We rent out powered kayaks, boards and small inspection ROVs on lakes and along the coast.
We need an underwater ducted propeller thruster that mounts under the hull and survives customers who run aground.

1. Volume: 500 a year.
2. Thrust: 20 kgf (196 N) ahead and 165 N astern from our 48 V pack, which gives 50 V when charged. Input is 1,200 W at most.
3. Size: it hangs no more than 140 mm below the hull and is no longer than 250 mm.
4. Mass: 2.6 kg at most, leads included, because staff carry the units by the crate.
5. Hull: the skin is 17 to 21 mm thick and already drilled. Four 6.6 mm holes form a rectangle, 60 mm fore and aft by 50 mm across. One 14 mm hole for leads lies 26.5 mm ahead of the front pair and 15 mm to port of the centreline.
6. Electrics: we keep our three-phase, sensorless controllers (60 V, 50 A). They have 4 mm sockets and sit within 0.8 m of the lead hole.
7. Water: fresh and salt, with sand in it, down to 100 m. IP68.
8. Knocks: it takes 600 N from dead ahead on the front of its body, and 150 N sideways, aft or downwards on anything that sticks out, without lasting damage.
9. Service: yard staff change a damaged propeller with the thruster still on the hull. The motor must also come out without taking the thruster off the hull.
10. Maker: a machining shop that also winds motors. It has three-axis mills but no foundry or moulding machines, and two people do all the assembly.

# The design

I start with the water. A duct with a 125 mm bore and a 17 mm hub leaves about 12,000 mm² of passage. For 196 N the water must leave at √(196 / (1,000 × 0.012)) = 4.0 m/s, and the jet carries ½ × 196 × 4.0 = 390 W. A small propeller with a motor in front of it wastes at least as much again, so I plan for all that the input allows, 940 W at the shaft: 2.9 N m at 3,100 rpm. The blade pitch runs from about 95 to 125 mm along the span, or 4.9 to 6.5 m/s at that speed, which leaves room for slip.

**Keep the water out, or let it in**

The obvious motor is a small, fast one with a reducer in a sealed housing. At 4:1 it needs only 0.73 N m. But gears want oil, oil wants a rotating seal, and at 100 m that seal faces 1 MPa with sand at its lip. Filling the housing with oil at water pressure removes the load but adds a compensator, and the sand still wears the lip.

I let the water in instead. An outrunner makes the 2.9 N m directly. Its stator and lead joints are cast in epoxy, its magnets are coated, and nothing has to seal against a turning shaft. Water enters a 2.5 mm gap behind the nose, runs along the rotor gap and leaves by six 6 mm holes in the rotor cap.

The stator has 12 slots, is 40.8 mm across and 49.7 mm long, and sits inside 14 magnets in a 50 mm steel can. Between resin and resin 0.5 mm of water remains; between steel and magnet there is 0.8 mm. I estimate 87 rpm per volt and 0.11 N m per ampere, so 2.9 N m takes 26 A. The back-EMF is 3,100 / 87 = 36 V and the cold winding drops 26 × 0.25 = 6.5 V, which fits under 48 V. The copper loses 26² × 0.25 = 170 W cold and about 215 W hot.

**One body or several**

Plate, nose and duct in one piece would be stiff. Without a foundry it means a billet of 205 × 133 × 139 mm, or 10.2 kg of aluminium, for parts that weigh about 0.65 kg. So I mill a plate and a nose and turn a duct from tube, all in 6061-T6, anodised black. In stainless steel these three would add 1.3 kg and break the mass limit.

Vanes from nose to duct would have to bridge 99.5 mm over a spinning can, and would disturb the water just ahead of the propeller. Both pieces hang from the hull plate instead. The duct lies in a round saddle 4 mm deep, with two M4 screws. The nose's strut stands in a pocket 1.5 mm deep, with two M5 screws. The pocket keeps the shaft square to the duct: its 0.1 mm of play allows less than 1 mm of swing at the propeller, and the blade tips clear the duct by 2 mm.

**Where the knocks go**

The 600 N on the nose acts 64 mm below the strut's seat. That is 38 N m, and it pulls the front M5 with about 1,000 N. The sideways 150 N is worse. At the skeg's tip it acts 116 mm below the seat, and the strut is only 10 mm thick, so the screws resist on a 5 mm lever: 17.4 N m / 5 mm / 2 = 1,740 N each, or 123 MPa in an M5. Stainless screws carry that. The skeg itself, 4 mm thick, sees about 55 MPa at its root.

At the duct's lowest point 150 N aft makes 20 N m at the saddle and pulls one M4 with about 600 N. Sideways, each half of the ring brings 75 N × 131 mm = 9.8 N m to the crown, where the screw holes leave about 81 mm³ of the 40 × 4 mm wall: 121 MPa. That is the highest of these stresses in the aluminium, and 6061-T6 yields at about 240 MPa.

A pointed nut would ease the water's way, but it would stick out 18.5 mm behind the duct. A 150 N knock on its tip would load the rear bearing with 150 × 173 / 75 = 346 N. The shaft's weakest section is the 3 mm pin hole in its 8 mm end: 150 N × 63 mm = 9.5 N m over about 22 mm³ is 430 MPa if the shaft bends alone. Tightening the nut to 3 N m adds 70 MPa, and that uses up the 500 MPa proof stress of cold-drawn 316. So a plain M8 lock nut holds the propeller. It ends 5 mm inside the duct, and the shaft 1.5 mm. If 150 N still found the shaft's end, 43 mm behind the pin, it would make 290 MPa, or 360 MPa with the tightening, which the cold-drawn bar carries. Between the bearings the shaft is 14 mm thick for stiffness. I estimate that such a knock and the magnets' pull together would close the rotor gap by 0.3 of its 0.5 mm at most.

**Thrust and torque through the motor**

Thrust ahead runs from propeller to cap, spacer, rear inner ring and shaft shoulder, then through the front bearing's balls into its cover, which bears on the nose. Astern, an E-clip and shim pull on the same bearing, and the screws take over. The front bearing is a 608; the rear one, a 6800, floats. Both are full ceramic because they run in water.

The motor base is 316. Its tube is only 1.5 mm thick round the rear bearing, and aluminium would bend nearly three times as far. Torque of up to 3.5 N m passes from cap to shaft by two M4 set screws on flats, and to the propeller by a 3 mm pin: 3.5 / 0.008 = 440 N, or 62 MPa in the pin. The reaction goes through a key into the base, and through a 4 mm dowel and the clamped faces into the nose.

**Making it**

Round parts are turned. The propeller is a turned blank, ball-milled from the front and then the rear; its blades don't overlap, so three axes reach every surface. The 140 laminations per motor make 70,000 a year, which justifies a progressive die. The strip comes with bonding varnish, so a stack needs only pressing and baking. Magnets, bearings, screws, pins and plugs are bought.

A four-layer board with heavy copper joins twelve coil tails to three 2.5 mm² leads. These rise through a channel in the back of the nose, where soft polyurethane seals the top 5 mm and gives as they bend. They slide sideways into the hull plate through a 4.5 mm slit, then pass the hull's hole and a slot in the backplate. Three 4 mm plugs in their 6 mm sleeves fit through the 14 mm hole together.

Assembly starts with the potted stator on its base. Shaft, front bearing and cover go in from the front; rear bearing, spacer, rotor and propeller follow from behind. The nose slides over the motor and one M8 screw in its tip draws it home. Then come plate, duct, backplate and bolts.

For service, a 13 mm socket undoes the lock nut from behind, and the propeller slides out aft. With the M8 out and the leads freed from their sealant, the whole motor follows the same way.

**Against the brief**

- Volume: the processes suit 500 a year. Two people's assembly time is to be tested.
- Thrust: probably short ahead, and to be tested both ways. From a 109 mm propeller in a 113 mm bore I would expect 22 kgf ahead at full throttle on 50 V before inlet losses. Held to 1,200 W, it would turn at about 3,100 rpm instead of 3,450, which leaves 22 × (3,100 / 3,450)² = 18 kgf. Propeller and duct are therefore 12 mm larger, which is all that the 140 mm below the hull allow. At one speed the torque grows by (121 / 109)⁵ = 1.7 and roughly with the square of pitch over diameter, so the blades are flatter: 95 mm of pitch at mid-span, where the smaller propeller would have 110. At equal power the larger one gives about 18 × (121 / 109)^(2/3) = 19 kgf, and the flatter pitch has to bring the rest. The plain nut costs some thrust, and thrust falls as the pack drains. Astern, the symmetrical blade sections should help. As the sum stands about 1 kgf short, blades and duct inlet must be reworked before release, or the buyer asked for more input or depth.
- Input: not met without a limit in the controller. 940 W and 215 W leave 45 W for iron, drag and the controller. At full throttle on 50 V the motor runs up to about 3,450 rpm and takes 32 A, or 1,600 W, so the controller must be set to hold the input to 1,200 W; whether it can is to be checked. If not, the coils need more turns, for a lower top speed.
- Size: met, 139 mm below the hull and 206 mm long.
- Mass: met, about 2.3 kg with leads.
- Hull: met. The M6 × 35 bolts hold 10 mm of thread at 17 mm of skin and 6 mm at 21 mm.
- Electrics: met, with three 4 mm plugs on 1 m leads, of which about 0.9 m is inside the hull. Sensorless starting is to be tested.
- Depth and IP68: to be tested on the castings.
- Sand and salt: sand is to be tested, salt is not met. Coarse grit can scour the 0.5 mm gap. If it wears through the 0.15 mm of resin there, the inlet behind the nose needs a grit screen, which the model doesn't have yet. The can is mild steel under a coating, the propeller is bare aluminium between a stainless shaft and nut, and the model has no anode, so the unit needs rinsing after salt water. The rotor must carry a sacrificial anode that works in fresh and salt water; its size and its effect on balance are to be worked out.
- Knocks: met on nose, skeg and duct by the stresses above. The lock nut and the shaft's end don't stick out of the duct. For the bare rotor can it isn't shown: how far 150 N from the side or downwards closes its gap is still to be worked out.
- Service: met for both propeller and motor.
- Maker: met. Nothing needs a foundry, a moulding machine or a five-axis mill. Stamping, board etching, anodising and electrocoating go to outside suppliers.

**Still to do**

All five items hold up the release of the model that follows.

1. Rework blades and duct inlet for the missing thrust, then measure it at 1,200 W, ahead and astern.
2. Size the anode and find it a place.
3. Try the power limit on one of the controllers.
4. Work out the knock on the rotor can.
5. Test the castings at depth, the gap in sandy water and the sensorless starting.

design.py (build123d, millimetres) builds the pieces and their assembly, and ends with product, the parts list, where each made piece names the folder of its shop programs. Its other words: bodies: what moves as one, the first standing still; joins: how the copies of a body hold; joints: a tree, each at 0 in the pose drawn; cables: drawn only; order: each copy with the way it comes from, and how far; show: about six seconds of the product at work; stands: false if it is held, hung or bolted down; mounted: what a wall, door or bench holds; part_of: the larger machine; in_place: wound, tied or threaded where it sits; carries: the load of its use; yearly: how many are made in a year; spec: the ratings, loads, sizes and flows of such a product; drives: what moves each axis. Part 1 of 2:

FILE: design.py
"""Ducted underwater thruster, 48 V, 20 kgf: a flooded brushless outrunner under a hull clamp.

x runs aft along the shaft from the hull plate's rear face. Round pieces are built about z, which points aft.
"""
from math import asin, ceil, cos, hypot, radians, sin, sqrt, tan

from build123d import *


# Duct
DUCT_D, DUCT_BORE, DUCT_L = 133, 125, 40
DUCT_MID = -19.5
DUCT_OUTER_R, DUCT_INNER_R = 0.7, 3.2
DUCT_SCREW_PITCH = 20
AXIS_Z = DUCT_D / 2

# Hull plate
PLATE_T, PLATE_W = 10, 78
PLATE_Z = AXIS_Z + DUCT_BORE / 2
PLATE_WIDEST_X, PLATE_SIDE_R, PLATE_BOW_R = -90, 220, 11
EDGE_R = 1.5
SADDLE_COVE, SADDLE_RUN = 3, 2.5  # run-out of the duct's saddle
LEAD_HOLE, LEAD_HOLE_L, LEAD_HOLE_W = (-152, -15), 23, 15
SLIT_X, SLIT_W = -154, 4.5
BOLT_MID_X, BOLT_PITCH_X, BOLT_PITCH_Y = -93, 60, 50
STRUT_SCREW_X, STRUT_SCREW_PITCH = -171.5, 24
STRUT_SINK, STRUT_PLAY = 1.5, 0.1  # pocket that locates the strut

# Backplate
HULL_GAP, BACK_T = 17.5, 8
BACK_Z = PLATE_Z + PLATE_T + HULL_GAP
LOBE_R, LOBE_RISE, LOBE_FALL, NECK_W = 10, 35, 55, 63
SHOULDER_X, SHOULDER_R, SHOULDER_SLANT = -133.5, 14, 50
WAIST_W, WAIST_X, WAIST_R = 52, -19, 8
TAIL_W, TAIL_X, TAIL_R = 28, -7, 9
TONGUE_W, HEAD_W, HEAD_L, HEAD_X, HEAD_R, BOW_W = 56, 62, 26, -182, 3, 20
BACK_COVE = 2.5
LEAD_SLOT, LEAD_SLOT_L, LEAD_SLOT_W = (-145, LEAD_HOLE[1]), 26, 14  # over the hull plate's hole, so that one straight 14 hole in the hull opens into both

# Nose, measured from its rear face on the shaft's axis
NOSE_X = -139
NOSE_D, NOSE_L, NOSE_TIP_R = 52, 62, 13
STRUT_FRONT, STRUT_CHORD, STRUT_T, STRUT_EDGE_R, STRUT_TAPER = -61, 51.5, 10, 4, 26
STRUT_TOP = PLATE_Z + STRUT_SINK - AXIS_Z
BOSS_L, BOSS_W, BOSS_TOP, BOSS_R = 14.5, 20, 48.5, 2
CHANNEL_W, CHANNEL_L = 16, 9
SKEG_T, SKEG_REAR, SKEG_DEPTH, SKEG_TIP_R, SKEG_SWEEP = 4, -11, 52, 4.5, 39
ROOT_R, RIM_BREAK = 2.6, 0.6
POCKET_D, POCKET_L = 42, 24  # the motor's seat, anodised like the rest
MOUTH_D, MOUTH_L = 44, 12  # leaves the motor's drain free
WELL_D, WELL_L = 22, 11  # clears the bearing cover's boss
TIP_BORE_D, TIP_BORE_L = 14, 12  # sinks the nose screw's head

# Bearing cover: holds the front bearing and takes the nose screw
COVER_X, COVER_D, COVER_T = NOSE_X - POCKET_L, 41.5, 4
COVER_BOSS_D, COVER_BOSS_L = 20, 10
COVER_SPIGOT_L, COVER_PLAY = 1.5, 0.05
CHAMBER_D, CHAMBER_L = 14, 4.5  # clears the shaft's end and its clip

# Motor base and bearings
BASE_X, BASE_L = COVER_X + COVER_T, 82.5
FLANGE_D, FLANGE_T = POCKET_D - 0.06, 13.5
BASE_PCD, BASE_SCREWS, BASE_SCREW_TURN = 31, 4, 45
DOWEL_D, DOWEL_L, DOWEL_TURN, DOWEL_SUNK = 4, 16, 90, 7
DOWEL_PRESS, DOWEL_PLAY, DOWEL_HOLE_L = 0.02, 0.1, 8
TUBE_D, TUBE_PLAY, TUBE_BORE = 22, 0.05, 16  # the play is the stack's glue line
TUBE_STEP_D, TUBE_STEP_L, UNDERCUT_D, UNDERCUT_L = 24, 23.5, 21.4, 1
KEY_W, KEY_L, KEY_SUNK, KEY_AT = 2, 20, 1.2, 48  # DIN 6885 A
SUMP_D, SUMP_L, DRAIN_D = 19, 4, 3  # the room behind the front bearing runs dry through a hole at its lowest line
# Both bearings are full ceramic, of clearance C3. No ring is pressed: the outer ones slide in, the inner ones sit in retaining compound.
FRONT_BORE, FRONT_D, FRONT_W, FRONT_RINGS = 8, 22, 7, 12.7  # 608, takes the thrust both ways
REAR_BORE, REAR_D, REAR_W, REAR_RINGS = 10, 19, 5, 13.1  # 6800, floats in its seat
FRONT_SEAT_D, REAR_SEAT_D = FRONT_D + 0.01, REAR_D + 0.01  # H7
FRONT_X, REAR_X, SEAT_RELIEF = BASE_X + COVER_SPIGOT_L, BASE_X + BASE_L - REAR_W, 0.5
SHIM_D, SHIM_T, RING_PLAY = 12, 0.5, 0.1  # the shim is picked to leave 0.05 to 0.1 of end play
SPACER_D, SPACER_BORE, SPACER_L = 12.5, REAR_BORE + RING_PLAY, 1.5
CLIP_GROOVE_D, CLIP_D, CLIP_T = 6, 12, 0.7  # DIN 6799
LEAD_IN, EDGE_BREAK = 0.5, 0.3

# Stator, 12 slots: keyed and bonded on the base's tube, and potted there
STATOR_D, SLOTS, SHEET_T, SHEETS = 40.8, 12, 0.35, 140
SHEET_PITCH = SHEET_T + 0.005  # with its bonding varnish
STACK_X, STACK_L = BASE_X + TUBE_STEP_L, SHEET_PITCH * SHEETS
TOOTH_W, YOKE_R, SHOE_R, SLOT_MOUTH, SLOT_R = 3.4, 12.8, 19.3, 2.6, 0.3
TOOTH_TURN = 15
NOTCH_W, NOTCH_TOP, NOTCH_R = KEY_W + 0.05, TUBE_D / 2 + 1, 0.2
COAT_T, COAT_BORE = 0.15, TUBE_STEP_D + 0.5
COIL_GAP, COIL_END, TAIL_D, TAIL_AT = 0.15, 3.5, 1.1, 16
POT_D, POT_FRONT, POT_REAR = STATOR_D + 2 * COAT_T, BASE_X + FLANGE_T, -79.5
BLOCK_W, BLOCK_L, SEAL_T, SEAL_LIP = CHANNEL_W - 0.6, CHANNEL_L - 0.3, 5, 1

# Junction board
BOARD_X, BOARD_T, BOARD_D, BOARD_BORE = NOSE_X - 3.5, 1.6, 40, TUBE_STEP_D + 0.5
TAB_W, TAB_TOP, TAB_R = 13.5, 28, 1
TAIL_HOLE, LEAD_PAD_HOLE, LEAD_PAD_AT = 1.5, 2.4, 24.5

# Rotor, 14 poles; it runs 0.5 clear of the stator
CAN_D, CAN_X, CAN_L = 50, -136.5, 56.5
CAP_X, CAP_T = CAN_X + CAN_L, 9.5
CAN_BORE, CAN_PRESS = 46.5, 0.03  # on a knurled spigot, with epoxy in the knurl and the seam
SPIGOT_L, RECESS_D, RECESS_L = 4.5, 43.5, 5
CAP_HUB_D, CAP_HUB_R, CAP_CONE = 22, 2, 6
WATER_HOLES, WATER_D, WATER_PCD = 6, 6, 34
SET_SCREW_X, SET_SCREW_TURNS, FLAT_DEPTH, FLAT_L = -60, (0, 90), 0.5, 8
POLES, MAGNET_L, MAGNET_T, MAGNET_ARC, GLUE_LINE = 14, 50, 2, 21, 0.05
DAM_L, DAM_W = 1, 7  # epoxy over each end of a magnet
COMB_D, COMB_L, COMB_GAP = CAN_BORE - 0.2, 3.5, 8.6  # teeth on the spigot space the magnets
MAGNET_X, MAGNET_R = CAP_X - SPIGOT_L - DAM_L - MAGNET_L, CAN_BORE / 2 - GLUE_LINE

# Propeller, measured from the hub's rear face
PROP_X, PROP_D, BLADES, PROP_TURN = -14, 121, 4, 25
HUB_D, BLADE_ROOT_R, BLADE_EDGE_R, TRAIL_SET = 17, 3.2, 0.4, 0.5
HUB_L = 32
BLADE = [  # radius, chord, pitch angle, skew, thickness
    (4, 22, 78, 0, 4.2),
    (12, 24.5, 59, 0.5, 3.6),
    (22, 31, 38, 1.5, 3),
    (35, 39, 23.5, 3, 2.5),
    (48, 44, 17.5, 3.7, 2.1),
    (62, 43, 15.5, 4, 1.6),
]
PIN_D, PIN_L = 3, 12
PIN_SLOT_W, PIN_SLOT_L, PIN_SLOT_DEPTH, PIN_SLOT_R = 3.1, 14.2, 3.6, 1.1
PIN_X = PROP_X - HUB_L + 1.8
WASHER_D, WASHER_BORE, WASHER_T = 25, 8.4, 1.5
NUT_KEY, NUT_L = 13, 8  # DIN 985; it ends inside the duct, out of reach of knocks

# Shaft, of cold-drawn bar with 500 MPa proof stress
# 150 N across its rear end and the magnets' pull together would close the rotor's gap by 0.3 at most at the can's mouth.
SHAFT_X, SHAFT_END = FRONT_X - 4, -1
BODY_D, BODY_X, COLLAR_L = 14, FRONT_X + FRONT_W, 1.5
FRONT_JOURNAL_D, REAR_JOURNAL_D = FRONT_BORE - 0.02, REAR_BORE - 0.02  # f6; the rear one runs on through the rotor cap
PROP_BORE, SEAT_PLAY, SEAT_X, TAPER_L = 8, 0.03, PROP_X - HUB_L - 2, 2
CENTRE_L, CENTRE_ANGLE = 2.5, 60
GROOVE_X, GROOVE_W = FRONT_X - SHIM_T - CLIP_T - 0.05, CLIP_T + 0.05
RELIEF_D, RELIEF_X, RELIEF_L = 6.4, PROP_X - 2, 2.5
THREAD_D, THREAD_PITCH, THREAD_CHAMFER, CREST_D = 8, 1.25, 0.8, 7.85  # M8-6g

# Leads
LEAD_D, LEAD_PITCH = 3.6, 4.6
LEAD_X = BOARD_X - LEAD_D / 2
PLUG_X, PLUG_Z, PLUG_PITCH = -124, 227, 7.5  # the leads are 1 m long and drawn short
BUNDLE_Y, BUNDLE_R, BUNDLE_TURN = -14.5, 2.5, 120
# Each lead's way round the strut and through the hull plate: place, and lean in x and y.
# Under the plate they bend at three diameters' radius
LEAD_WAYS = {
    -1: [((-147.5, -9.5, 126.5), (-1, -0.6)), ((-146.5, -14, 146), (1.3, -0.1))],
    0: [((-150, -6.5, 126), (-2.8, -2.1)), ((-154.5, -14.5, 140.5), (0.4, -0.1))],
    1: [((-142.5, -4.5, 126), (0.3, -5.4)), ((-147.5, -15, 130.5), (-0.8, -0.7))],
}
BUNDLE_WAY = [((-141.5, BUNDLE_Y, 159), (0.65, 0)), ((-128.5, BUNDLE_Y, 187), (0.2, 0))]

# Screws. size: pitch, clearance hole, head and key of ISO 10642
METRIC = {4: (0.7, 4.5, 8.96, 2.5), 5: (0.8, 5.5, 11.2, 3), 6: (1, 6.6, 13.44, 4)}
BOLT, STRUT_SCREW, DUCT_SCREW, BASE_SCREW, SET_SCREW = (6, 35), (5, 20), (4, 10), (4, 10), (4, 6)  # lengths
NOSE_SCREW, NOSE_SCREW_HOLE, NOSE_SCREW_HEAD, NOSE_SCREW_KEY = (THREAD_D, 25), 9, 13, 6  # ISO 4762
STRUT_THREAD_L, STRUT_DRILL_L = 14, 17
BASE_THREAD_L, BASE_DRILL_L = 8, 10.5
DRILL_POINT = 140

BOLT_AT = [(BOLT_MID_X + i * BOLT_PITCH_X / 2, j * BOLT_PITCH_Y / 2) for i in (-1, 1) for j in (-1, 1)]
STRUT_SCREW_AT = [(STRUT_SCREW_X + i * STRUT_SCREW_PITCH / 2, 0) for i in (-1, 1)]
DUCT_SCREW_AT = [(DUCT_MID + i * DUCT_SCREW_PITCH / 2, 0) for i in (-1, 1)]
UP = (Align.CENTER, Align.CENTER, Align.MIN)
DOWN = (Align.CENTER, Align.CENTER, Align.MAX)


def polar(r, angle):
    return r * cos(radians(angle)), r * sin(radians(angle))


def ogive(length, radius, tip):
    """An arc that leaves `radius` parallel to the axis and runs into a round tip: its radius, and where the two meet."""
    arc = ((length - tip) ** 2 + radius**2 - tip**2) / (2 * (radius - tip))
    turn = asin((length - tip) / (arc - tip))
    return arc, length - tip + tip * sin(turn), tip * cos(turn)


def radial_plane(turn, z=0):
    """A plane on the z axis that faces outward at the angle `turn`; its y is along the axis."""
    return Plane((0, 0, z), (*polar(1, turn + 90), 0), (*polar(1, turn), 0))


def rims(part, d, z):
    """The circular edges of diameter d at height z."""
    return [e for e in part.edges().filter_by(GeomType.CIRCLE) if abs(2 * e.radius - d) < 1e-3 and abs(e.arc_center.Z - z) < 1e-3]


def tapped_hole(size, thread_l, drill_l):
    """The room of a blind tapped hole that runs down from z = 0."""
    core = (size - METRIC[size][0]) / 2
    point = core / tan(radians(DRILL_POINT / 2))
    with BuildPart() as hole:
        with BuildSketch(Plane.XZ):
            Polygon((0, 0), (0, -drill_l - point), (core, -drill_l), (core, -thread_l), (size / 2, -thread_l), (size / 2, 0), align=None)
        revolve(axis=Axis.Z)
    return hole.part


def countersink(size):
    """Radius, countersink radius and angle of the hole for an ISO 10642 screw."""
    return dict(radius=METRIC[size][1] / 2, counter_sink_radius=METRIC[size][2] / 2, counter_sink_angle=90)


def strut_section(play=0):
    """A round leading edge, two arcs to full thickness and a round trailing edge."""
    half, front = STRUT_T / 2 + play, STRUT_FRONT - play
    full, rear = STRUT_FRONT + STRUT_TAPER, STRUT_FRONT + STRUT_CHORD - STRUT_T / 2
    arc, along, out = ogive(STRUT_TAPER + play, half, STRUT_EDGE_R + play)
    with BuildSketch() as section:
        with BuildLine():
            ThreePointArc((full - along, out), (front, 0), (full - along, -out))
            RadiusArc((full - along, -out), (full, -half), -arc)
            Line((full, -half), (rear, -half))
            ThreePointArc((rear, -half), (rear + half, 0), (rear, half))
            Line((rear, half), (full, half))
            RadiusArc((full, half), (full - along, out), -arc)
        make_face()
    return section.sketch


def plate_outline():
    """Two arcs from a square stern to a rounded bow."""
    rise = PLATE_SIDE_R - PLATE_W / 2
    stern = sqrt(PLATE_SIDE_R**2 - PLATE_WIDEST_X**2) - rise
    bow = PLATE_WIDEST_X - sqrt(PLATE_SIDE_R**2 - rise**2)
    with BuildSketch() as outline:
        with BuildLine():
            RadiusArc((bow, 0), (0, -stern), -PLATE_SIDE_R)
            Line((0, -stern), (0, stern))
            RadiusArc((0, stern), (bow, 0), -PLATE_SIDE_R)
        make_face()
        fillet(outline.vertices().sort_by(Axis.X)[0], PLATE_BOW_R)
    return outline.sketch


def plate_plan():
    """The outline with a slit, through which the leads slide into their hole."""
    with BuildSketch() as plan:
        add(plate_outline())
        with Locations(LEAD_HOLE):
            SlotOverall(LEAD_HOLE_L, LEAD_HOLE_W, mode=Mode.SUBTRACT)
        with Locations((SLIT_X, LEAD_HOLE[1])):
            Rectangle(SLIT_W, PLATE_W / 2, align=(Align.CENTER, Align.MAX), mode=Mode.SUBTRACT)
    return plan.sketch


def make_hull_plate():
    with BuildPart() as plate:
        extrude(plate_plan(), PLATE_T)
        fillet([e for e in plate.edges().filter_by(Plane.XY) if e.center().X < -EDGE_R], EDGE_R)
        # saddle for the duct
        with BuildPart(Plane.YZ.offset(DUCT_MID - DUCT_L / 2 - SADDLE_RUN), mode=Mode.SUBTRACT) as saddle:
            with Locations((0, AXIS_Z - PLATE_Z)):
                Cylinder(DUCT_D / 2, DUCT_L + SADDLE_RUN, align=UP)
            fillet(saddle.edges().filter_by(GeomType.CIRCLE).sort_by(Axis.X)[0], SADDLE_COVE)
        # pocket for the strut
        with BuildSketch():
            with Locations((NOSE_X, 0)):
                add(strut_section(STRUT_PLAY))
        extrude(amount=STRUT_SINK, mode=Mode.SUBTRACT)
        with Locations((0, 0, PLATE_T)):
            with Locations(*BOLT_AT):
                Hole(BOLT[0] / 2)
            with Locations(*STRUT_SCREW_AT):
                CounterSinkHole(**countersink(STRUT_SCREW[0]))
            with Locations(*DUCT_SCREW_AT):
                CounterSinkHole(**countersink(DUCT_SCREW[0]))
    return plate.part


def backplate_outline():
    """A body with lobes at the rear bolts, a round tail, and a tongue that lies all round the leads' slot and ends in a blunt head."""
    side = BOLT_PITCH_Y / 2 + LOBE_R
    dx, dy = polar(LOBE_R / cos(radians((LOBE_RISE + LOBE_FALL) / 2)), 90 + (LOBE_RISE - LOBE_FALL) / 2)
    lobe_x, lobe_y = BOLT_MID_X + BOLT_PITCH_X / 2 + dx, BOLT_PITCH_Y / 2 + dy
    turns = [  # one side, from the front: x, y, radius
        (HEAD_X, BOW_W / 2, 2 * HEAD_R),
        (HEAD_X + (HEAD_W - BOW_W) / 2, HEAD_W / 2, HEAD_R),
        (HEAD_X + HEAD_L, HEAD_W / 2, HEAD_R),
        (HEAD_X + HEAD_L + (HEAD_W - TONGUE_W) / 2, TONGUE_W / 2, 2 * BACK_COVE),
        (SHOULDER_X - (side - TONGUE_W / 2) / tan(radians(SHOULDER_SLANT)), TONGUE_W / 2, BACK_COVE),
        (SHOULDER_X, side, SHOULDER_R),
        (lobe_x - (lobe_y - NECK_W / 2) / tan(radians(LOBE_RISE)), NECK_W / 2, 2 * BACK_COVE),
        (lobe_x, lobe_y, LOBE_R),
        (lobe_x + (lobe_y - WAIST_W / 2) / tan(radians(LOBE_FALL)), WAIST_W / 2, 2 * BACK_COVE),
        (WAIST_X, WAIST_W / 2, WAIST_R),
        (WAIST_X, TAIL_W / 2, BACK_COVE),
        (TAIL_X, TAIL_W / 2, TAIL_R),
    ]
    turns = [(x, -y, r) for x, y, r in turns] + turns[::-1]
    with BuildSketch() as outline:
        with BuildLine():
            FilletPolyline([t[:2] for t in turns], radius=[t[2] for t in turns], close=True)
        make_face()
    return outline.sketch


def make_backplate():
    with BuildPart() as plate:
        extrude(backplate_outline(), BACK_T)
        with BuildSketch():
            with Locations(LEAD_SLOT):
                SlotOverall(LEAD_SLOT_L, LEAD_SLOT_W)
        extrude(amount=BACK_T, mode=Mode.SUBTRACT)
        fillet(plate.edges().filter_by(Plane.XY), EDGE_R)
        with Locations(*[(x, y, BACK_T) for x, y in BOLT_AT]):
            CounterSinkHole(**countersink(BOLT[0]))
    return plate.part


def make_duct():
    with BuildPart() as duct:
        Cylinder(DUCT_D / 2, DUCT_L)
        Hole(DUCT_BORE / 2)
        for z in (-DUCT_L / 2, DUCT_L / 2):
            fillet(rims(duct, DUCT_D, z), DUCT_OUTER_R)
            fillet(rims(duct, DUCT_BORE, z), DUCT_INNER_R)
        with BuildSketch(Plane.XZ):
            with Locations(*[(0, x - DUCT_MID) for x, _ in DUCT_SCREW_AT]):
                Circle(DUCT_SCREW[0] / 2)
        extrude(amount=-DUCT_D, mode=Mode.SUBTRACT)
    return duct.part


def skeg_outline():
    """A swept fin with a round tip, in x and z; it starts inside the nose, halfway from the shaft's axis to the skin."""
    tip_x, tip_z = SKEG_REAR - SKEG_TIP_R, SKEG_TIP_R - SKEG_DEPTH
    dx, dz = polar(SKEG_TIP_R, 180 + SKEG_SWEEP)
    lead, root = (tip_x + dx, tip_z + dz), -NOSE_D / 4
    with BuildSketch() as outline:
        with BuildLine():
            Polyline((SKEG_REAR, tip_z), (SKEG_REAR, root), (lead[0] - (root - lead[1]) * tan(radians(SKEG_SWEEP)), root), lead)
            RadiusArc(lead, (SKEG_REAR, tip_z), -SKEG_TIP_R)
        make_face()
    return outline.sketch


def nose_skin():
    """The bullet with its strut, cable boss and skeg."""
    arc, along, out = ogive(NOSE_L, NOSE_D / 2, NOSE_TIP_R)
    with BuildPart() as skin:
        with BuildSketch(Plane.XY):
            with BuildLine():
                Polyline((-NOSE_L, 0), (0, 0), (0, -NOSE_D / 2))
                RadiusArc((0, -NOSE_D / 2), (-along, -out), arc)
                RadiusArc((-along, -out), (-NOSE_L, 0), NOSE_TIP_R)
            make_face()
        revolve(axis=Axis.X)
        extrude(strut_section(), STRUT_TOP)
        with BuildPart() as boss:
            Box(BOSS_L, BOSS_W, BOSS_TOP, align=(Align.MAX, Align.CENTER, Align.MIN))
            fillet(boss.edges().filter_by(Axis.Z).group_by(Axis.X)[0], BOSS_R)
        with BuildPart() as skeg:
            with BuildSketch(Plane.XZ):
                add(skeg_outline())
            extrude(amount=SKEG_T / 2, both=True)
            fillet(skeg.edges().filter_by(Plane.XZ), EDGE_R)
        roots = skin.edges().filter_by(GeomType.BSPLINE)
        steps = [e for e in skin.edges().filter_by(Axis.Z) if abs(e.center().X + BOSS_L) < 1e-3 and abs(abs(e.center().Y) - STRUT_T / 2) < 1e-3]
        fillet(roots + steps, ROOT_R)
        chamfer([e for e in skin.faces().sort_by(Axis.X)[-1].edges() if e.center().Z < BOSS_TOP - 1], RIM_BREAK)
    return skin.part


def make_nose():
    with BuildPart() as nose:
        add(nose_skin())
        # seat for the motor, which one screw draws home from the tip
        with Locations(Plane.YZ):
            Hole(MOUTH_D / 2, MOUTH_L)
            CounterBoreHole(WELL_D / 2, POCKET_D / 2, POCKET_L, POCKET_L + WELL_L)
        for d, x in ((MOUTH_D, 0), (POCKET_D, -MOUTH_L)):
            chamfer([e for e in nose.edges().filter_by(GeomType.CIRCLE) if abs(2 * e.radius - d) < 1e-3 and abs(e.arc_center.X - x) < 1e-3], LEAD_IN)
        with Locations(Plane((-NOSE_L, 0, 0), z_dir=(-1, 0, 0))):
            CounterBoreHole(NOSE_SCREW_HOLE / 2, TIP_BORE_D / 2, TIP_BORE_L)
        with Locations(Plane.YZ.offset(-POCKET_L)):
            with Locations(polar(BASE_PCD / 2, DOWEL_TURN)):
                Hole((DOWEL_D + DOWEL_PLAY) / 2, DOWEL_HOLE_L)
        # channel for the stator's lead block
        Box(CHANNEL_L, CHANNEL_W, BOSS_TOP, align=(Align.MAX, Align.CENTER, Align.MIN), mode=Mode.SUBTRACT)
        with Locations(*[(x - NOSE_X, y, STRUT_TOP) for x, y in STRUT_SCREW_AT]):
            add(tapped_hole(STRUT_SCREW[0], STRUT_THREAD_L, STRUT_DRILL_L), mode=Mode.SUBTRACT)
    return nose.part


def make_motor_base():
    tube, seat_l = TUBE_D - TUBE_PLAY, COVER_SPIGOT_L + FRONT_W
    with BuildPart() as base:
        Cylinder(FLANGE_D / 2, FLANGE_T, align=UP)
        Cylinder(TUBE_STEP_D / 2, TUBE_STEP_L, align=UP)
        Cylinder(tube / 2, BASE_L, align=UP)
        Hole(TUBE_BORE / 2)
        with BuildSketch(Plane.XY.offset(TUBE_STEP_L)):
            Circle(TUBE_D / 2)
            Circle(UNDERCUT_D / 2, mode=Mode.SUBTRACT)
        extrude(amount=UNDERCUT_L, mode=Mode.SUBTRACT)
        # bearing seats, and the sump with its drain
        Cylinder(FRONT_SEAT_D / 2, seat_l, align=UP, mode=Mode.SUBTRACT)
        Cylinder(SUMP_D / 2, seat_l + SUMP_L, align=UP, mode=Mode.SUBTRACT)
        with Locations((0, 0, BASE_L)):
            Cylinder(REAR_SEAT_D / 2, REAR_W + SEAT_RELIEF, align=DOWN, mode=Mode.SUBTRACT)
        chamfer(rims(base, FLANGE_D, 0), LEAD_IN)
        chamfer(rims(base, FRONT_SEAT_D, 0) + rims(base, REAR_SEAT_D, BASE_L) + rims(base, tube, BASE_L), EDGE_BREAK)
        with BuildSketch(radial_plane(-90, seat_l + SUMP_L / 2)):
            Circle(DRAIN_D / 2)
        extrude(amount=FLANGE_D, mode=Mode.SUBTRACT)
        # keyway for the stator
        with BuildSketch(radial_plane(TOOTH_TURN, KEY_AT).offset(TUBE_D / 2 - KEY_SUNK)):
            SlotOverall(KEY_L, KEY_W, 90)
        extrude(amount=KEY_W, mode=Mode.SUBTRACT)
        with PolarLocations(BASE_PCD / 2, BASE_SCREWS, BASE_SCREW_TURN):
            add(tapped_hole(BASE_SCREW[0], BASE_THREAD_L, BASE_DRILL_L), rotation=(180, 0, 0), mode=Mode.SUBTRACT)
        with Locations(polar(BASE_PCD / 2, DOWEL_TURN)):
            Cylinder((DOWEL_D - DOWEL_PRESS) / 2, DOWEL_HOLE_L, align=UP, mode=Mode.SUBTRACT)
    return base.part


def make_bearing_cover():
    """z = 0 is the face that bears on the nose."""
    spigot, top = FRONT_D - COVER_PLAY, COVER_T + COVER_SPIGOT_L - COVER_PLAY
    with BuildPart() as cover:
        Cylinder(COVER_D / 2, COVER_T, align=UP)
        Cylinder(COVER_BOSS_D / 2, COVER_BOSS_L, align=DOWN)
        # the spigot meets the bearing's outer ring only
        Cylinder(spigot / 2, top, align=UP)
        with Locations((0, 0, top)):
            CounterBoreHole(CHAMBER_D / 2, SUMP_D / 2, top - COVER_T, top - COVER_T + CHAMBER_L)
        Hole(NOSE_SCREW[0] / 2)
        chamfer(rims(cover, COVER_D, 0) + rims(cover, spigot, top), EDGE_BREAK)
        chamfer(rims(cover, COVER_BOSS_D, -COVER_BOSS_L) + rims(cover, NOSE_SCREW[0], -COVER_BOSS_L), LEAD_IN)
        with PolarLocations(BASE_PCD / 2, BASE_SCREWS, BASE_SCREW_TURN):
            with Locations(Rot(180, 0, 0)):
                CounterSinkHole(**countersink(BASE_SCREW[0]), depth=COVER_T)
        with Locations(polar(BASE_PCD / 2, DOWEL_TURN)):
            Hole(METRIC[DOWEL_D][1] / 2)
    return cover.part


def make_stator_key():
    with BuildPart() as key:
        with BuildSketch():
            SlotOverall(KEY_L, KEY_W, 90)
        extrude(amount=KEY_W)
    return key.part


def slot_outline():
    """One winding slot, about the x axis, open through the rim."""
    half = 180 / SLOTS
    foot, shoe = Vector(YOKE_R, -TOOTH_W / 2).rotate(Axis.Z, half), Vector(SHOE_R, -TOOTH_W / 2).rotate(Axis.Z, half)
    neck = shoe.X + (shoe.Y - SLOT_MOUTH / 2) * tan(radians(half))
    side = [(foot.X, foot.Y), (shoe.X, shoe.Y), (neck, SLOT_MOUTH / 2), (STATOR_D / 2 + 0.5, SLOT_MOUTH / 2)]
    return [(x, -y) for x, y in side] + side[::-1]


def teeth_outline(bore, coat=0):
    """The ring of teeth, its slots lined with `coat`."""
    with BuildSketch() as slot:
        Polygon(*slot_outline(), align=None)
        fillet([v for v in slot.vertices() if abs(v.Y) > SLOT_MOUTH / 2 + 0.1], SLOT_R)
        if coat:
            offset(amount=-coat, kind=Kind.INTERSECTION)
    with BuildSketch() as outline:
        Circle(STATOR_D / 2)
        Circle(bore / 2, mode=Mode.SUBTRACT)
        with PolarLocations(0, SLOTS, 180 / SLOTS):
            add(slot.sketch, mode=Mode.SUBTRACT)
    return outline.sketch


def make_lamination():
    with BuildPart() as sheet:
        extrude(teeth_outline(TUBE_D), SHEET_T)
        # the notch clocks the sheet on the stacking mandrel, and then takes the key
        with BuildSketch():
            RectangleRounded(NOTCH_TOP, NOTCH_W, NOTCH_R, align=(Align.MIN, Align.CENTER))
        extrude(amount=SHEET_T, mode=Mode.SUBTRACT)
    return sheet.part


def make_stack_coating():
    """Epoxy powder, fused onto the slots and both ends of the stack before it is wound; bore and rim are masked."""
    with BuildPart() as coating:
        with BuildSketch(Plane.XY.offset(-COAT_T)):
            add(teeth_outline(COAT_BORE, COAT_T))
        extrude(amount=STACK_L + 2 * COAT_T)
        extrude(teeth_outline(TUBE_D), STACK_L, mode=Mode.SUBTRACT)
    return coating.part


def make_coil_pair():
    """Two neighbouring teeth wound opposite ways, 20 turns each, which fill 54% of the room drawn; both tails are doubled and reach through the board."""
    pitch, tail = 360 / SLOTS, STACK_X - BOARD_X + 0.5
    with BuildPart() as coil:
        for r in (YOKE_R + SLOT_R, SHOE_R - SLOT_R):
            half = r * tan(radians(pitch / 2)) - COIL_GAP
            with BuildSketch(Plane.YZ.offset(r)):
                with Locations((0, STACK_L / 2)):
                    RectangleRounded(2 * half, STACK_L + 2 * COIL_END, half - 1)
        loft()
        with Locations((0, 0, STACK_L / 2)):
            Box(STATOR_D, TOOTH_W + 2 * COAT_T, STACK_L + 2 * COAT_T, mode=Mode.SUBTRACT)
        with Locations((TAIL_AT, 0, -COIL_END / 2)):
            Cylinder(TAIL_D / 2, tail - COIL_END / 2, align=DOWN)
    with BuildPart() as pair:
        with PolarLocations(0, 2, 0, pitch, endpoint=True):
            add(coil.part)
        with Locations(radial_plane(pitch / 2 - 90, STACK_L + TAIL_D / 2)):
            with Locations((TAIL_AT, 0)):
                Cylinder(TAIL_D / 2, TOOTH_W)
    return pair.part


def board_outline():
    with BuildSketch() as outline:
        Circle(BOARD_D / 2)
        Rectangle(TAB_W, TAB_TOP, align=(Align.CENTER, Align.MIN))
        fillet([v for v in outline.vertices() if v.Y > 1], TAB_R)
        Circle(BOARD_BORE / 2, mode=Mode.SUBTRACT)
    return outline.sketch


TAIL_PADS = [polar(TAIL_AT, TOOTH_TURN + k * 360 / SLOTS) for k in range(SLOTS)]
LEAD_PADS = [(k * LEAD_PITCH, LEAD_PAD_AT) for k in (-1, 0, 1)]


def make_junction_board():
    with BuildPart() as board:
        extrude(board_outline(), BOARD_T)
        with Locations(*TAIL_PADS):
            Hole(TAIL_HOLE / 2)
        with Locations(*LEAD_PADS):
            Hole(LEAD_PAD_HOLE / 2)
    return board.part


def lead_ways():
    """The leads' section in the lead block, seen from above. The resin bonds to their jackets."""
    with BuildSketch() as ways:
        with Locations(*[(y, LEAD_X - NOSE_X) for y, _ in LEAD_PADS]):
            Circle(LEAD_D / 2 + 0.05)
    return ways.sketch


def make_stator_potting():
    """One skin of epoxy round stack, coils, board and lead ends, bonded to the base's flange and tube; z = 0 is the stack's front."""
    block = Plane((0, BOSS_TOP - SEAL_T, NOSE_X - STACK_X), (1, 0, 0), (0, -1, 0))
    with BuildPart() as potting:
        with Locations((0, 0, POT_FRONT - STACK_X)):
            Cylinder(POT_D / 2, POT_REAR - POT_FRONT, align=UP)
            Cylinder(FLANGE_D / 2, NOSE_X - POT_FRONT, align=UP)
        # the lead block lies free in the nose's channel and carries no torque
        with Locations(block):
            Box(BLOCK_W, BLOCK_L, BOSS_TOP - SEAL_T, align=(Align.CENTER, Align.MAX, Align.MIN))
            Box(BLOCK_W, SEAL_LIP, SEAL_T, align=(Align.CENTER, Align.MAX, Align.MAX))
        with BuildSketch(block):
            add(lead_ways())
        extrude(amount=BOSS_TOP - SEAL_T - LEAD_PAD_AT + LEAD_D / 2, mode=Mode.SUBTRACT)
        # what it is cast round
        Hole((TUBE_D - TUBE_PLAY) / 2)
        with Locations((0, 0, -TUBE_STEP_L)):
            Cylinder(FLANGE_D / 2, FLANGE_T, align=UP, mode=Mode.SUBTRACT)
            Cylinder(TUBE_STEP_D / 2, TUBE_STEP_L, align=UP, mode=Mode.SUBTRACT)
        Cylinder(YOKE_R - SLOT_R, STACK_L, align=UP, mode=Mode.SUBTRACT)
        with BuildSketch(Plane.XY.offset(-COAT_T)):
            add(teeth_outline(COAT_BORE, COAT_T), rotation=TOOTH_TURN)
        extrude(amount=STACK_L + 2 * COAT_T, mode=Mode.SUBTRACT)
        with PolarLocations(0, SLOTS // 2, TOOTH_TURN):
            add(make_coil_pair(), mode=Mode.SUBTRACT)
        with BuildSketch(Plane.XY.offset(BOARD_X - STACK_X)):
            add(board_outline())
        extrude(amount=BOARD_T, mode=Mode.SUBTRACT)
    return potting.part


def make_lead_seal():
    """Soft polyurethane, cast on top of the lead block, ahead of its lip: it bonds to block and jackets, and gives where the leads bend."""
    with BuildPart() as seal:
        with Locations((0, -SEAL_LIP)):
            Box(BLOCK_W, BLOCK_L - SEAL_LIP, SEAL_T, align=(Align.CENTER, Align.MAX, Align.MIN))
        extrude(lead_ways(), SEAL_T, mode=Mode.SUBTRACT)
    return seal.part


def make_rotor_can():
    with BuildPart() as can:
        Cylinder(CAN_D / 2, CAN_L, align=UP)
        Hole(CAN_BORE / 2)
        chamfer(can.edges().filter_by(GeomType.CIRCLE), EDGE_BREAK)
    return can.part


def make_rotor_cap():
    """z = 0 is the shoulder that the can meets."""
    spigot, end, comb = CAN_BORE + CAN_PRESS, PROP_X - HUB_L - CAP_X, -SPIGOT_L - DAM_L - COMB_L
    with BuildPart() as cap:
        with BuildSketch(Plane.XZ) as profile:
            Polygon(
                (REAR_BORE / 2, RECESS_L), (RECESS_D / 2, RECESS_L), (RECESS_D / 2, comb), (COMB_D / 2, comb), (COMB_D / 2, -SPIGOT_L),
                (spigot / 2, LEAD_IN - SPIGOT_L), (spigot / 2, 0), (CAN_D / 2, 0), (CAN_D / 2, CAP_T), (CAP_HUB_D / 2, CAP_T),
                (CAP_HUB_D / 2, end - CAP_CONE), (HUB_D / 2, end), (REAR_BORE / 2, end), align=None)
            fillet([v for v in profile.vertices() if (v.X, v.Y) == (CAP_HUB_D / 2, CAP_T)], CAP_HUB_R)
        revolve(axis=Axis.Z)
        chamfer(rims(cap, CAN_D, CAP_T), LEAD_IN)
        chamfer(rims(cap, REAR_BORE, RECESS_L) + rims(cap, COMB_D, comb), EDGE_BREAK)
        # each magnet stands between two teeth, on their ledges, with room for epoxy under its end
        for width, depth in ((COMB_GAP, COMB_L), (DAM_W, COMB_L + DAM_L)):
            with BuildSketch(Plane.XY.offset(comb)):
                with PolarLocations(MAGNET_R, POLES):
                    Rectangle(3 * MAGNET_T, width)
            extrude(amount=depth, mode=Mode.SUBTRACT)
        with PolarLocations(WATER_PCD / 2, WATER_HOLES):
            Hole(WATER_D / 2)
        for turn in SET_SCREW_TURNS:
            with BuildSketch(radial_plane(turn, SET_SCREW_X - CAP_X)):
                Circle(SET_SCREW[0] / 2)
            extrude(amount=CAP_HUB_D, mode=Mode.SUBTRACT)
    return cap.part


def make_magnet(thick=MAGNET_T):
    with BuildPart() as magnet:
        with BuildSketch(Plane.XZ.rotated((0, 0, -MAGNET_ARC / 2))):
            with Locations((MAGNET_R - MAGNET_T, 0)):
                Rectangle(thick, MAGNET_L, align=(Align.MIN, Align.MIN))
        revolve(axis=Axis.Z, revolution_arc=MAGNET_ARC)
    return magnet.part


def make_magnet_coating():
    """Epoxy cast round a mandrel, from the can's mouth to the floor of the cap: it encloses the magnets, both ends too, and covers the joint of can and cap."""
    shoulder = CAP_X - MAGNET_X
    with BuildPart() as coating:
        with Locations((0, 0, CAN_X - MAGNET_X)):
            Cylinder(CAN_BORE / 2, CAN_L - SPIGOT_L, align=UP)
        Cylinder(RECESS_D / 2, shoulder + RECESS_L, align=UP)
        Hole(MAGNET_R - MAGNET_T - COAT_T)
        with PolarLocations(0, POLES):
            add(make_magnet(2 * MAGNET_T), mode=Mode.SUBTRACT)
        with Locations((0, 0, shoulder)):
            add(make_rotor_cap(), mode=Mode.SUBTRACT)
    return coating.part


def make_shaft():
    """z is the product's x."""
    front, rear, seat, collar = FRONT_JOURNAL_D / 2, REAR_JOURNAL_D / 2, (PROP_BORE - SEAT_PLAY) / 2, SPACER_D / 2
    with BuildPart() as shaft:
        with BuildSketch(Plane.XZ):
            Polygon(
                (0, SHAFT_X), (front, SHAFT_X), (front, GROOVE_X), (CLIP_GROOVE_D / 2, GROOVE_X), (CLIP_GROOVE_D / 2, GROOVE_X + GROOVE_W),
                (front, GROOVE_X + GROOVE_W), (front, BODY_X), (collar, BODY_X), (BODY_D / 2, BODY_X + COLLAR_L), (BODY_D / 2, REAR_X - COLLAR_L),
                (collar, REAR_X), (rear, REAR_X), (rear, SEAT_X - TAPER_L), (seat, SEAT_X), (seat, RELIEF_X), (RELIEF_D / 2, RELIEF_X),
                (RELIEF_D / 2, RELIEF_X + RELIEF_L), (CREST_D / 2, RELIEF_X + RELIEF_L), (CREST_D / 2, SHAFT_END), (0, SHAFT_END), align=None)
        revolve(axis=Axis.Z)
        chamfer(rims(shaft, FRONT_JOURNAL_D, SHAFT_X), LEAD_IN)
        chamfer(rims(shaft, CREST_D, SHAFT_END), THREAD_CHAMFER)
        with Locations((0, 0, SHAFT_X), Location((0, 0, SHAFT_END), (180, 0, 0))):
            Cone(CENTRE_L * tan(radians(CENTRE_ANGLE / 2)), 0, CENTRE_L, align=UP, mode=Mode.SUBTRACT)
        for turn in SET_SCREW_TURNS:
            with Locations(Rot(0, 0, turn) * Pos(REAR_BORE / 2 - FLAT_DEPTH, 0, SET_SCREW_X)):
                Box(FLAT_DEPTH, REAR_BORE, FLAT_L, align=(Align.MIN, Align.CENTER, Align.CENTER), mode=Mode.SUBTRACT)
        with Locations(radial_plane(0, PIN_X)):
            Hole(PIN_D / 2)
    return shaft.part


def blade_section(chord, thick):
    """A lens with round edges, alike ahead and astern."""
    _, x, y = ogive(chord / 2, thick / 2, BLADE_EDGE_R)
    with BuildSketch() as section:
        with BuildLine():
            ThreePointArc((-x, y), (0, thick / 2), (x, y))
            ThreePointArc((x, y), (chord / 2, 0), (x, -y))
            ThreePointArc((x, -y), (0, -thick / 2), (-x, -y))
            ThreePointArc((-x, -y), (-chord / 2, 0), (-x, y))
        make_face()
    return section.sketch


def make_propeller():
    with BuildPart() as blade:
        for r, chord, angle, skew, thick in BLADE:
            with BuildSketch(Plane.YZ.offset(r)):
                with Locations(Location((skew, -TRAIL_SET - chord / 2 * sin(radians(angle))), -angle)):
                    add(blade_section(chord, thick))
        loft()
    with BuildPart() as propeller:
        with Locations((0, 0, -HUB_L)):
            Cylinder(HUB_D / 2, HUB_L + 2 * BLADE_ROOT_R, align=UP, rotation=(0, 0, 45))
        with PolarLocations(0, BLADES):
            add(blade.part)
        roots = [e for e in propeller.edges().filter_by(GeomType.BSPLINE) if all(abs(hypot(p.X, p.Y) - HUB_D / 2) < 0.01 for p in (e @ 0, e @ 0.5, e @ 1))]
        fillet(roots, BLADE_ROOT_R)
        Cylinder(PROP_D / 2, HUB_L, align=DOWN, rotation=(0, 0, 45), mode=Mode.INTERSECT)
        Hole(PROP_BORE / 2)
        chamfer(rims(propeller, PROP_BORE, -HUB_L), LEAD_IN)
        # a closed slot takes the drive pin and keeps it in
        with BuildSketch(Plane.XY.offset(-HUB_L)):
            RectangleRounded(PIN_SLOT_L, PIN_SLOT_W, PIN_SLOT_R)
        extrude(amount=PIN_SLOT_DEPTH, mode=Mode.SUBTRACT)
    return propeller.part


def make_lock_nut():
    with BuildPart() as nut:
        with BuildSketch():
            RegularPolygon(NUT_KEY / 2, 6, major_radius=False)
        extrude(amount=NUT_L)
        Hole(THREAD_D / 2)
    return nut.part


def make_ring(bore, d, width, edge=0):
    """A bearing ring, shim or washer."""
    with BuildPart() as ring:
        Cylinder(d / 2, width, align=UP)
        Hole(bore / 2)
        if edge:
            chamfer(rims(ring, d, 0) + rims(ring, d, width), edge)
    return ring.part


def make_e_clip():
    with BuildPart() as clip:
        with BuildSketch():
            Circle(CLIP_D / 2)
            Circle(CLIP_GROOVE_D / 2, mode=Mode.SUBTRACT)
            Rectangle(CLIP_D, 0.85 * CLIP_GROOVE_D, align=(Align.MIN, Align.CENTER), mode=Mode.SUBTRACT)
        extrude(amount=CLIP_T)
    return clip.part


def make_spacer():
    with BuildPart() as spacer:
        Cylinder(SPACER_D / 2, SPACER_L, align=UP)
        Hole(SPACER_BORE / 2)
    return spacer.part


def make_pin(d, length):
    with BuildPart() as pin:
        Cylinder(d / 2, length, align=UP)
        chamfer(pin.edges().filter_by(GeomType.CIRCLE), d / 10)
    return pin.part


def make_nose_screw():
    size, length = NOSE_SCREW
    with BuildPart() as screw:
        Cylinder(size / 2, length, align=DOWN)
        Cylinder(NOSE_SCREW_HEAD / 2, size, align=UP)
        chamfer(rims(screw, size, -length) + rims(screw, NOSE_SCREW_HEAD, size), LEAD_IN)
        with BuildSketch(Plane.XY.offset(size)):
            RegularPolygon(NOSE_SCREW_KEY / 2, 6, major_radius=False)
        extrude(amount=-0.55 * size, mode=Mode.SUBTRACT)
    return screw.part


def make_countersunk_screw(size, length):
    _, _, head, key = METRIC[size]
    with BuildPart() as screw:
        Cylinder(size / 2, length, align=DOWN)
        chamfer(rims(screw, size, -length), size / 10)
        Cone(size / 2, head / 2, (head - size) / 2, align=DOWN)
        with BuildSketch():
            RegularPolygon(key / 2, 6, major_radius=False)
        extrude(amount=-0.44 * size, mode=Mode.SUBTRACT)
    return screw.part


def make_set_screw(size, length):
    with BuildPart() as screw:
        Cylinder(size / 2, length, align=DOWN)
        chamfer(rims(screw, size, -length), 0.12 * size)
        with BuildSketch():
            RegularPolygon(size / 4, 6, major_radius=False)
        extrude(amount=-0.6 * size, mode=Mode.SUBTRACT)
    return screw.part


def make_banana_plug():
    """A 4 mm plug; z = 0 is the mouth of its solder cup."""
    with BuildPart() as plug:
        Cylinder(2.5, 7, align=UP)
        Cylinder(2, 19, align=UP)
        fillet(rims(plug, 4, 19), 1.2)
        Cylinder(LEAD_D / 2 + 0.05, 5, align=UP, mode=Mode.SUBTRACT)
    return plug.part


def make_plug_sleeve():
    with BuildPart() as sleeve:
        with BuildSketch(Plane.XZ):
            Polygon((1.85, -9), (2.35, -9), (2.35, -2), (3, 0), (3, 7), (2.5, 7), (2.5, 0), (1.85, -2), align=None)
        revolve(axis=Axis.Z)
    return sleeve.part


def on_axis(x, turn=0):
    """A round piece's place on the shaft's axis, turned from starboard toward the top."""
    return Pos(x, 0, AXIS_Z) * Location(Plane.YZ) * Rot(0, 0, turn)


def lead(k):
    """The way of phase lead k (-1, 0, 1) from its pad through boss, hull plate and backplate to its plug."""
    dx, dy = polar(BUNDLE_R, BUNDLE_TURN + 120 * k)
    way = [
        *[((LEAD_X, k * LEAD_PITCH, AXIS_Z + z), (0, 0)) for z in (LEAD_PAD_AT, BOSS_TOP)],
        *LEAD_WAYS[k],
        *[((x + dx, y + dy, z), lean) for (x, y, z), lean in BUNDLE_WAY],
        (plug_at(k), (0, 0)),
    ]
    return [["frame", list(at), [*lean, 1]] for at, lean in way]


def plug_at(k):
    dx, dy = polar(PLUG_PITCH / sqrt(3), BUNDLE_TURN + 120 * k)
    return [PLUG_X + dx, BUNDLE_Y + dy, PLUG_Z]

if __name__ == "__main__":
    lamination, coil_pair, magnet = make_lamination(), make_coil_pair(), make_magnet()
    set_screw = make_set_screw(*SET_SCREW)
    bolt, strut_screw, duct_screw, base_screw = (make_countersunk_screw(*s) for s in (BOLT, STRUT_SCREW, DUCT_SCREW, BASE_SCREW))
    plug, sleeve = make_banana_plug(), make_plug_sleeve()
    set_screw_top = REAR_BORE / 2 - FLAT_DEPTH + SET_SCREW[1]
    assembly = Compound(children=[
        Pos(0, 0, PLATE_Z) * make_hull_plate(),  # Hull plate-1
        Pos(0, 0, BACK_Z) * make_backplate(),  # Backplate-1
        *[Pos(x, y, BACK_Z + BACK_T) * bolt for x, y in BOLT_AT],  # Clamp bolt
        on_axis(DUCT_MID) * make_duct(),  # Duct-1
        *[Pos(x, y, PLATE_Z + PLATE_T) * duct_screw for x, y in DUCT_SCREW_AT],  # Duct screw
        Pos(NOSE_X, 0, AXIS_Z) * make_nose(),  # Nose-1
        *[Pos(x, y, PLATE_Z + PLATE_T) * strut_screw for x, y in STRUT_SCREW_AT],  # Strut screw
        on_axis(NOSE_X - NOSE_L + TIP_BORE_L) * Rot(180, 0, 0) * make_nose_screw(),  # Nose screw-1
        on_axis(BASE_X) * make_motor_base(),  # Motor base-1
        on_axis(COVER_X) * make_bearing_cover(),  # Bearing cover-1
        *[on_axis(COVER_X) * place * Rot(180, 0, 0) * base_screw for place in PolarLocations(BASE_PCD / 2, BASE_SCREWS, BASE_SCREW_TURN)],  # Motor screw
        on_axis(BASE_X + DOWEL_SUNK - DOWEL_L, DOWEL_TURN) * Pos(BASE_PCD / 2, 0) * make_pin(DOWEL_D, DOWEL_L),  # Dowel-1
        on_axis(BASE_X) * Location(radial_plane(TOOTH_TURN, KEY_AT).offset(TUBE_D / 2 - KEY_SUNK)) * make_stator_key(),  # Stator key-1
        *[on_axis(STACK_X + k * SHEET_PITCH, TOOTH_TURN) * lamination for k in range(SHEETS)],  # Lamination
        on_axis(STACK_X, TOOTH_TURN) * make_stack_coating(),  # Stack coating-1
        *[on_axis(STACK_X, TOOTH_TURN + k * 720 / SLOTS) * coil_pair for k in range(SLOTS // 2)],  # Coil pair
        on_axis(BOARD_X) * make_junction_board(),  # Junction board-1
        on_axis(STACK_X) * make_stator_potting(),  # Stator potting-1
        Pos(NOSE_X, 0, AXIS_Z + BOSS_TOP - SEAL_T) * Rot(0, 0, -90) * make_lead_seal(),  # Lead seal-1
        on_axis(FRONT_X) * make_ring(FRONT_RINGS + 0.2, FRONT_D, FRONT_W, EDGE_BREAK),  # Front bearing outer ring-1
        on_axis(FRONT_X) * make_ring(FRONT_BORE, FRONT_RINGS - 0.2, FRONT_W),  # Front bearing inner ring-1
        on_axis(REAR_X) * make_ring(REAR_RINGS + 0.2, REAR_D, REAR_W, EDGE_BREAK),  # Rear bearing outer ring-1
        on_axis(REAR_X) * make_ring(REAR_BORE, REAR_RINGS - 0.2, REAR_W),  # Rear bearing inner ring-1
        on_axis(REAR_X + REAR_W) * make_spacer(),  # Spacer-1
        on_axis(FRONT_X - SHIM_T) * make_ring(FRONT_BORE + RING_PLAY, SHIM_D, SHIM_T),  # Shim-1
        on_axis(FRONT_X - SHIM_T - CLIP_T) * make_e_clip(),  # Retaining clip-1
        on_axis(0, PROP_TURN) * make_shaft(),  # Shaft-1
        on_axis(CAP_X, PROP_TURN) * make_rotor_cap(),  # Rotor cap-1
        on_axis(CAN_X) * make_rotor_can(),  # Rotor can-1
        *[on_axis(MAGNET_X, PROP_TURN + k * 360 / POLES) * magnet for k in range(POLES)],  # Magnet
        on_axis(MAGNET_X, PROP_TURN) * make_magnet_coating(),  # Magnet coating-1
        *[on_axis(SET_SCREW_X, PROP_TURN + turn) * Pos(set_screw_top, 0, 0) * Rot(0, 90, 0) * set_screw for turn in SET_SCREW_TURNS],  # Set screw
        on_axis(PIN_X, PROP_TURN) * Pos(-PIN_L / 2, 0, 0) * Rot(0, 90, 0) * make_pin(PIN_D, PIN_L),  # Drive pin-1
        on_axis(PROP_X, PROP_TURN) * make_propeller(),  # Propeller-1
        on_axis(PROP_X) * make_ring(WASHER_BORE, WASHER_D, WASHER_T),  # Propeller washer-1
        on_axis(PROP_X + WASHER_T) * make_lock_nut(),  # Lock nut-1
        *[Pos(*plug_at(k)) * plug for k in (-1, 0, 1)],  # Banana plug
        *[Pos(*plug_at(k)) * sleeve for k in (-1, 0, 1)],  # Plug sleeve
    ])


def copies(piece, count):
    return [f"{piece}-{k + 1}" for k in range(count)]


def put(pieces, way, travel):
    return {"put": [pieces] if isinstance(pieces, str) else pieces, "from": way, "travel": travel}


def radial(turn):
    return [0, *polar(1, turn)]


def made(folder, finish, material="aluminium 6061-T6", **more):
    return {"folder": folder, "material": material, "finish": finish, **more}


def thread(male, size, pitch, start, end):
    return [{"male": male, "d": size, "pitch": pitch, "from": [0, 0, start], "to": [0, 0, end]}]


AFT, FORE, ABOVE, BELOW = [1, 0, 0], [-1, 0, 0], [0, 0, 1], [0, 0, -1]
BLACK, STAINLESS = "#2b2a2c anodised aluminium", {"material": "stainless steel 316", "finish": "stainless steel"}
ELECTROCOAT = "#232325 paint"
EPOXY = {"material": "epoxy resin", "finish": "black plastic"}
CERAMIC = {"material": "zirconia ceramic", "finish": "white ceramic"}
LAMINATIONS, COILS, MAGNETS = copies("Lamination", SHEETS), copies("Coil pair", SLOTS // 2), copies("Magnet", POLES)
PEAK_TORQUE = 3.5
INNER_RINGS = ["Front bearing inner ring-1", "Rear bearing inner ring-1"]

product = {
    "name": "Ducted underwater thruster, 48 V, 20 kgf",
    "yearly": 500,
    "pieces": {
        "Hull plate": made("hull_plate", BLACK),
        "Backplate": made("backplate", BLACK),
        "Duct": made("duct", BLACK),
        "Nose": made("nose", BLACK),
        # base and cover are coated, and bedded in the nose's anodised seat with isolating paste, so that little bare stainless faces the aluminium
        "Motor base": made("motor_base", ELECTROCOAT, "stainless steel 316"),
        "Bearing cover": made("bearing_cover", ELECTROCOAT, "stainless steel 316"),
        "Lamination": made("lamination", "steel", "electrical steel M270-35A"),
        "Junction board": made("junction_board", "green", "FR4"),
        "Shaft": made("shaft", "stainless steel", "stainless steel 316", threads=thread(True, THREAD_D, THREAD_PITCH, RELIEF_X + RELIEF_L, SHAFT_END)),
        "Spacer": made("spacer", "stainless steel", "stainless steel 316"),
        "Rotor cap": made("rotor_cap", ELECTROCOAT, "stainless steel 316"),
        "Rotor can": made("rotor_can", ELECTROCOAT, "mild steel S235"),
        "Propeller": made("propeller", "aluminium"),
        "Coil pair": {"bought": "enamelled copper winding wire, class H, 0.63", "material": "copper", "finish": "copper", "grams": 13},
        "Stator potting": {"bought": "epoxy potting resin for the stator", **EPOXY},
        "Stack coating": {"bought": "epoxy coating resin for slot insulation, class H", "material": "epoxy resin", "finish": "green plastic"},
        "Lead seal": {"bought": "flexible polyurethane cable sealing resin", "material": "polyurethane resin", "finish": "#161616 rubber"},
        "Magnet coating": {"bought": "epoxy coating resin for the magnets", **EPOXY},
        "Magnet": {"bought": "NdFeB N42SH arc magnet 50 x 8 x 2, north and south inward by turns", "material": "NdFeB", "finish": "nickel", "grams": 6.1},
        "Front bearing outer ring": {"bought": "BEARING 608", **CERAMIC},
        "Front bearing inner ring": {"bought": "BEARING 608", **CERAMIC},
        "Rear bearing outer ring": {"bought": "BEARING 6800", **CERAMIC},
        "Rear bearing inner ring": {"bought": "BEARING 6800", **CERAMIC},
        "Propeller washer": {"bought": "mudguard washer 8.4 x 25 x 1.5", **STAINLESS},
        "Lock nut": {"bought": "DIN985 M%g" % THREAD_D, **STAINLESS, "threads": thread(False, THREAD_D, THREAD_PITCH, 0, NUT_L)},
        "Shim": {"bought": "shim washer 8 x 12 x 0.5", **STAINLESS},
        "Retaining clip": {"bought": "DIN6799 6", **STAINLESS},
        "Stator key": {"bought": "parallel key DIN 6885 A 2 x 2 x 20", **STAINLESS},
        "Dowel": {"bought": "ISO2338 %gx%g" % (DOWEL_D, DOWEL_L), **STAINLESS},
        "Drive pin": {"bought": "ISO2338 3x12", **STAINLESS},
        "Set screw": {"bought": "ISO4026 M%gx%g" % SET_SCREW, **STAINLESS},
        "Motor screw": {"bought": "ISO10642 M%gx%g" % BASE_SCREW, **STAINLESS},
        "Nose screw": {"bought": "ISO4762 M%gx%g" % NOSE_SCREW, **STAINLESS},
        "Duct screw": {"bought": "ISO10642 M%gx%g" % DUCT_SCREW, **STAINLESS},
        "Strut screw": {"bought": "ISO10642 M%gx%g" % STRUT_SCREW, **STAINLESS},
        "Clamp bolt": {"bought": "ISO10642 M%gx%g" % BOLT, **STAINLESS},
        "Banana plug": {"bought": "4 mm banana plug, gilt, 50 A", "material": "brass", "finish": "gold"},
        "Plug sleeve": {"bought": "heat-shrink sleeve 6 mm", "material": "polyolefin", "finish": "red plastic"},
    },
    "bodies": {
        "frame": ["Hull plate-1"],
        "rotor": ["Shaft-1", *INNER_RINGS, "Spacer-1", "Shim-1", "Retaining clip-1", "Rotor cap-1", "Rotor can-1", *MAGNETS,
                  "Magnet coating-1", *copies("Set screw", 2), "Drive pin-1", "Propeller-1", "Propeller washer-1", "Lock nut-1"],
    },
    "joins": [
        # medium retaining compound
        *[[ring, "Shaft-1", "glue"] for ring in INNER_RINGS],
        ["Dowel-1", "Motor base-1", "press"],
        # the strip's own varnish bonds the sheets; epoxy adhesive bonds stack and key to the tube
        *[[a, b, "glue"] for a, b in zip(LAMINATIONS, LAMINATIONS[1:])],
        *[[piece, "Motor base-1", "glue"] for piece in (*LAMINATIONS[ceil(UNDERCUT_L / SHEET_PITCH):], "Stator key-1")],
        ["Stack coating-1", "Lamination-1", "glue"],
        *[[coil, "Junction board-1", "solder"] for coil in COILS],
        *[[piece, "Stator potting-1", "glue"] for piece in (*COILS, "Junction board-1", "Stack coating-1", "Motor base-1", "Lead seal-1")],
        ["Rotor can-1", "Rotor cap-1", "press"],
        ["Rotor can-1", "Rotor cap-1", "glue"],
        *[[magnet, "Rotor can-1", "glue"] for magnet in MAGNETS],
        *[["Magnet coating-1", piece, "glue"] for piece in ("Rotor can-1", "Rotor cap-1", *MAGNETS)],
        # medium threadlocker, which also keeps the water out of the threads
        *[[screw, "Rotor cap-1", "glue"] for screw in copies("Set screw", 2)],
        *[[screw, "Motor base-1", "glue"] for screw in copies("Motor screw", BASE_SCREWS)],
        ["Nose screw-1", "Bearing cover-1", "glue"],
        *[[screw, "Nose-1", "glue"] for screw in copies("Strut screw", 2)],
        *[[screw, "Duct-1", "glue"] for screw in copies("Duct screw", 2)],
        ["Lock nut-1", "Shaft-1", "glue"],
        # the sleeves are shrunk on with heat
        *[[a, b, "crimp"] for a, b in zip(copies("Plug sleeve", 3), copies("Banana plug", 3))],
    ],
    "joints": [{"name": "propeller", "type": "hinge", "on": "frame", "moves": "rotor", "at": [REAR_X, 0, AXIS_Z], "axis": AFT}],
    # 87 rpm a volt, 0.11 N m an ampere, 0.25 ohms between leads when cold: 2.9 N m take 26 A in the winding, and at 3,100 rpm
    # 24 A from a 50 V battery; 3.5 N m take 32 A in the winding
    "drives": [{"joint": "propeller", "by": ["Coil pair-1", "Magnet-1"], "rated": 2.9, "peak": PEAK_TORQUE, "speed": 18600, "brake": False}],
    # Supply: 12 to 50 V, 25 A, from the craft's battery through its 40 A fuse, lanyard switch and sensorless 60 V 50 A controller.
    # Motor: phases U, V and W run from the controller's sockets through three 4 mm plugs and 2.5 mm2 leads to the junction board,
    # which feeds two coil pairs a phase and closes the star; all bear the peak of 32 A. There is no brake, encoder or sensor.
    # The leads have polyurethane jackets, roughened and primed for the 24 mm that lie in the resin, and tinned, water-blocked strands.
    "cables": [{"d": LEAD_D, "finish": "#d81a14 plastic", "through": lead(k)} for k in (-1, 0, 1)],
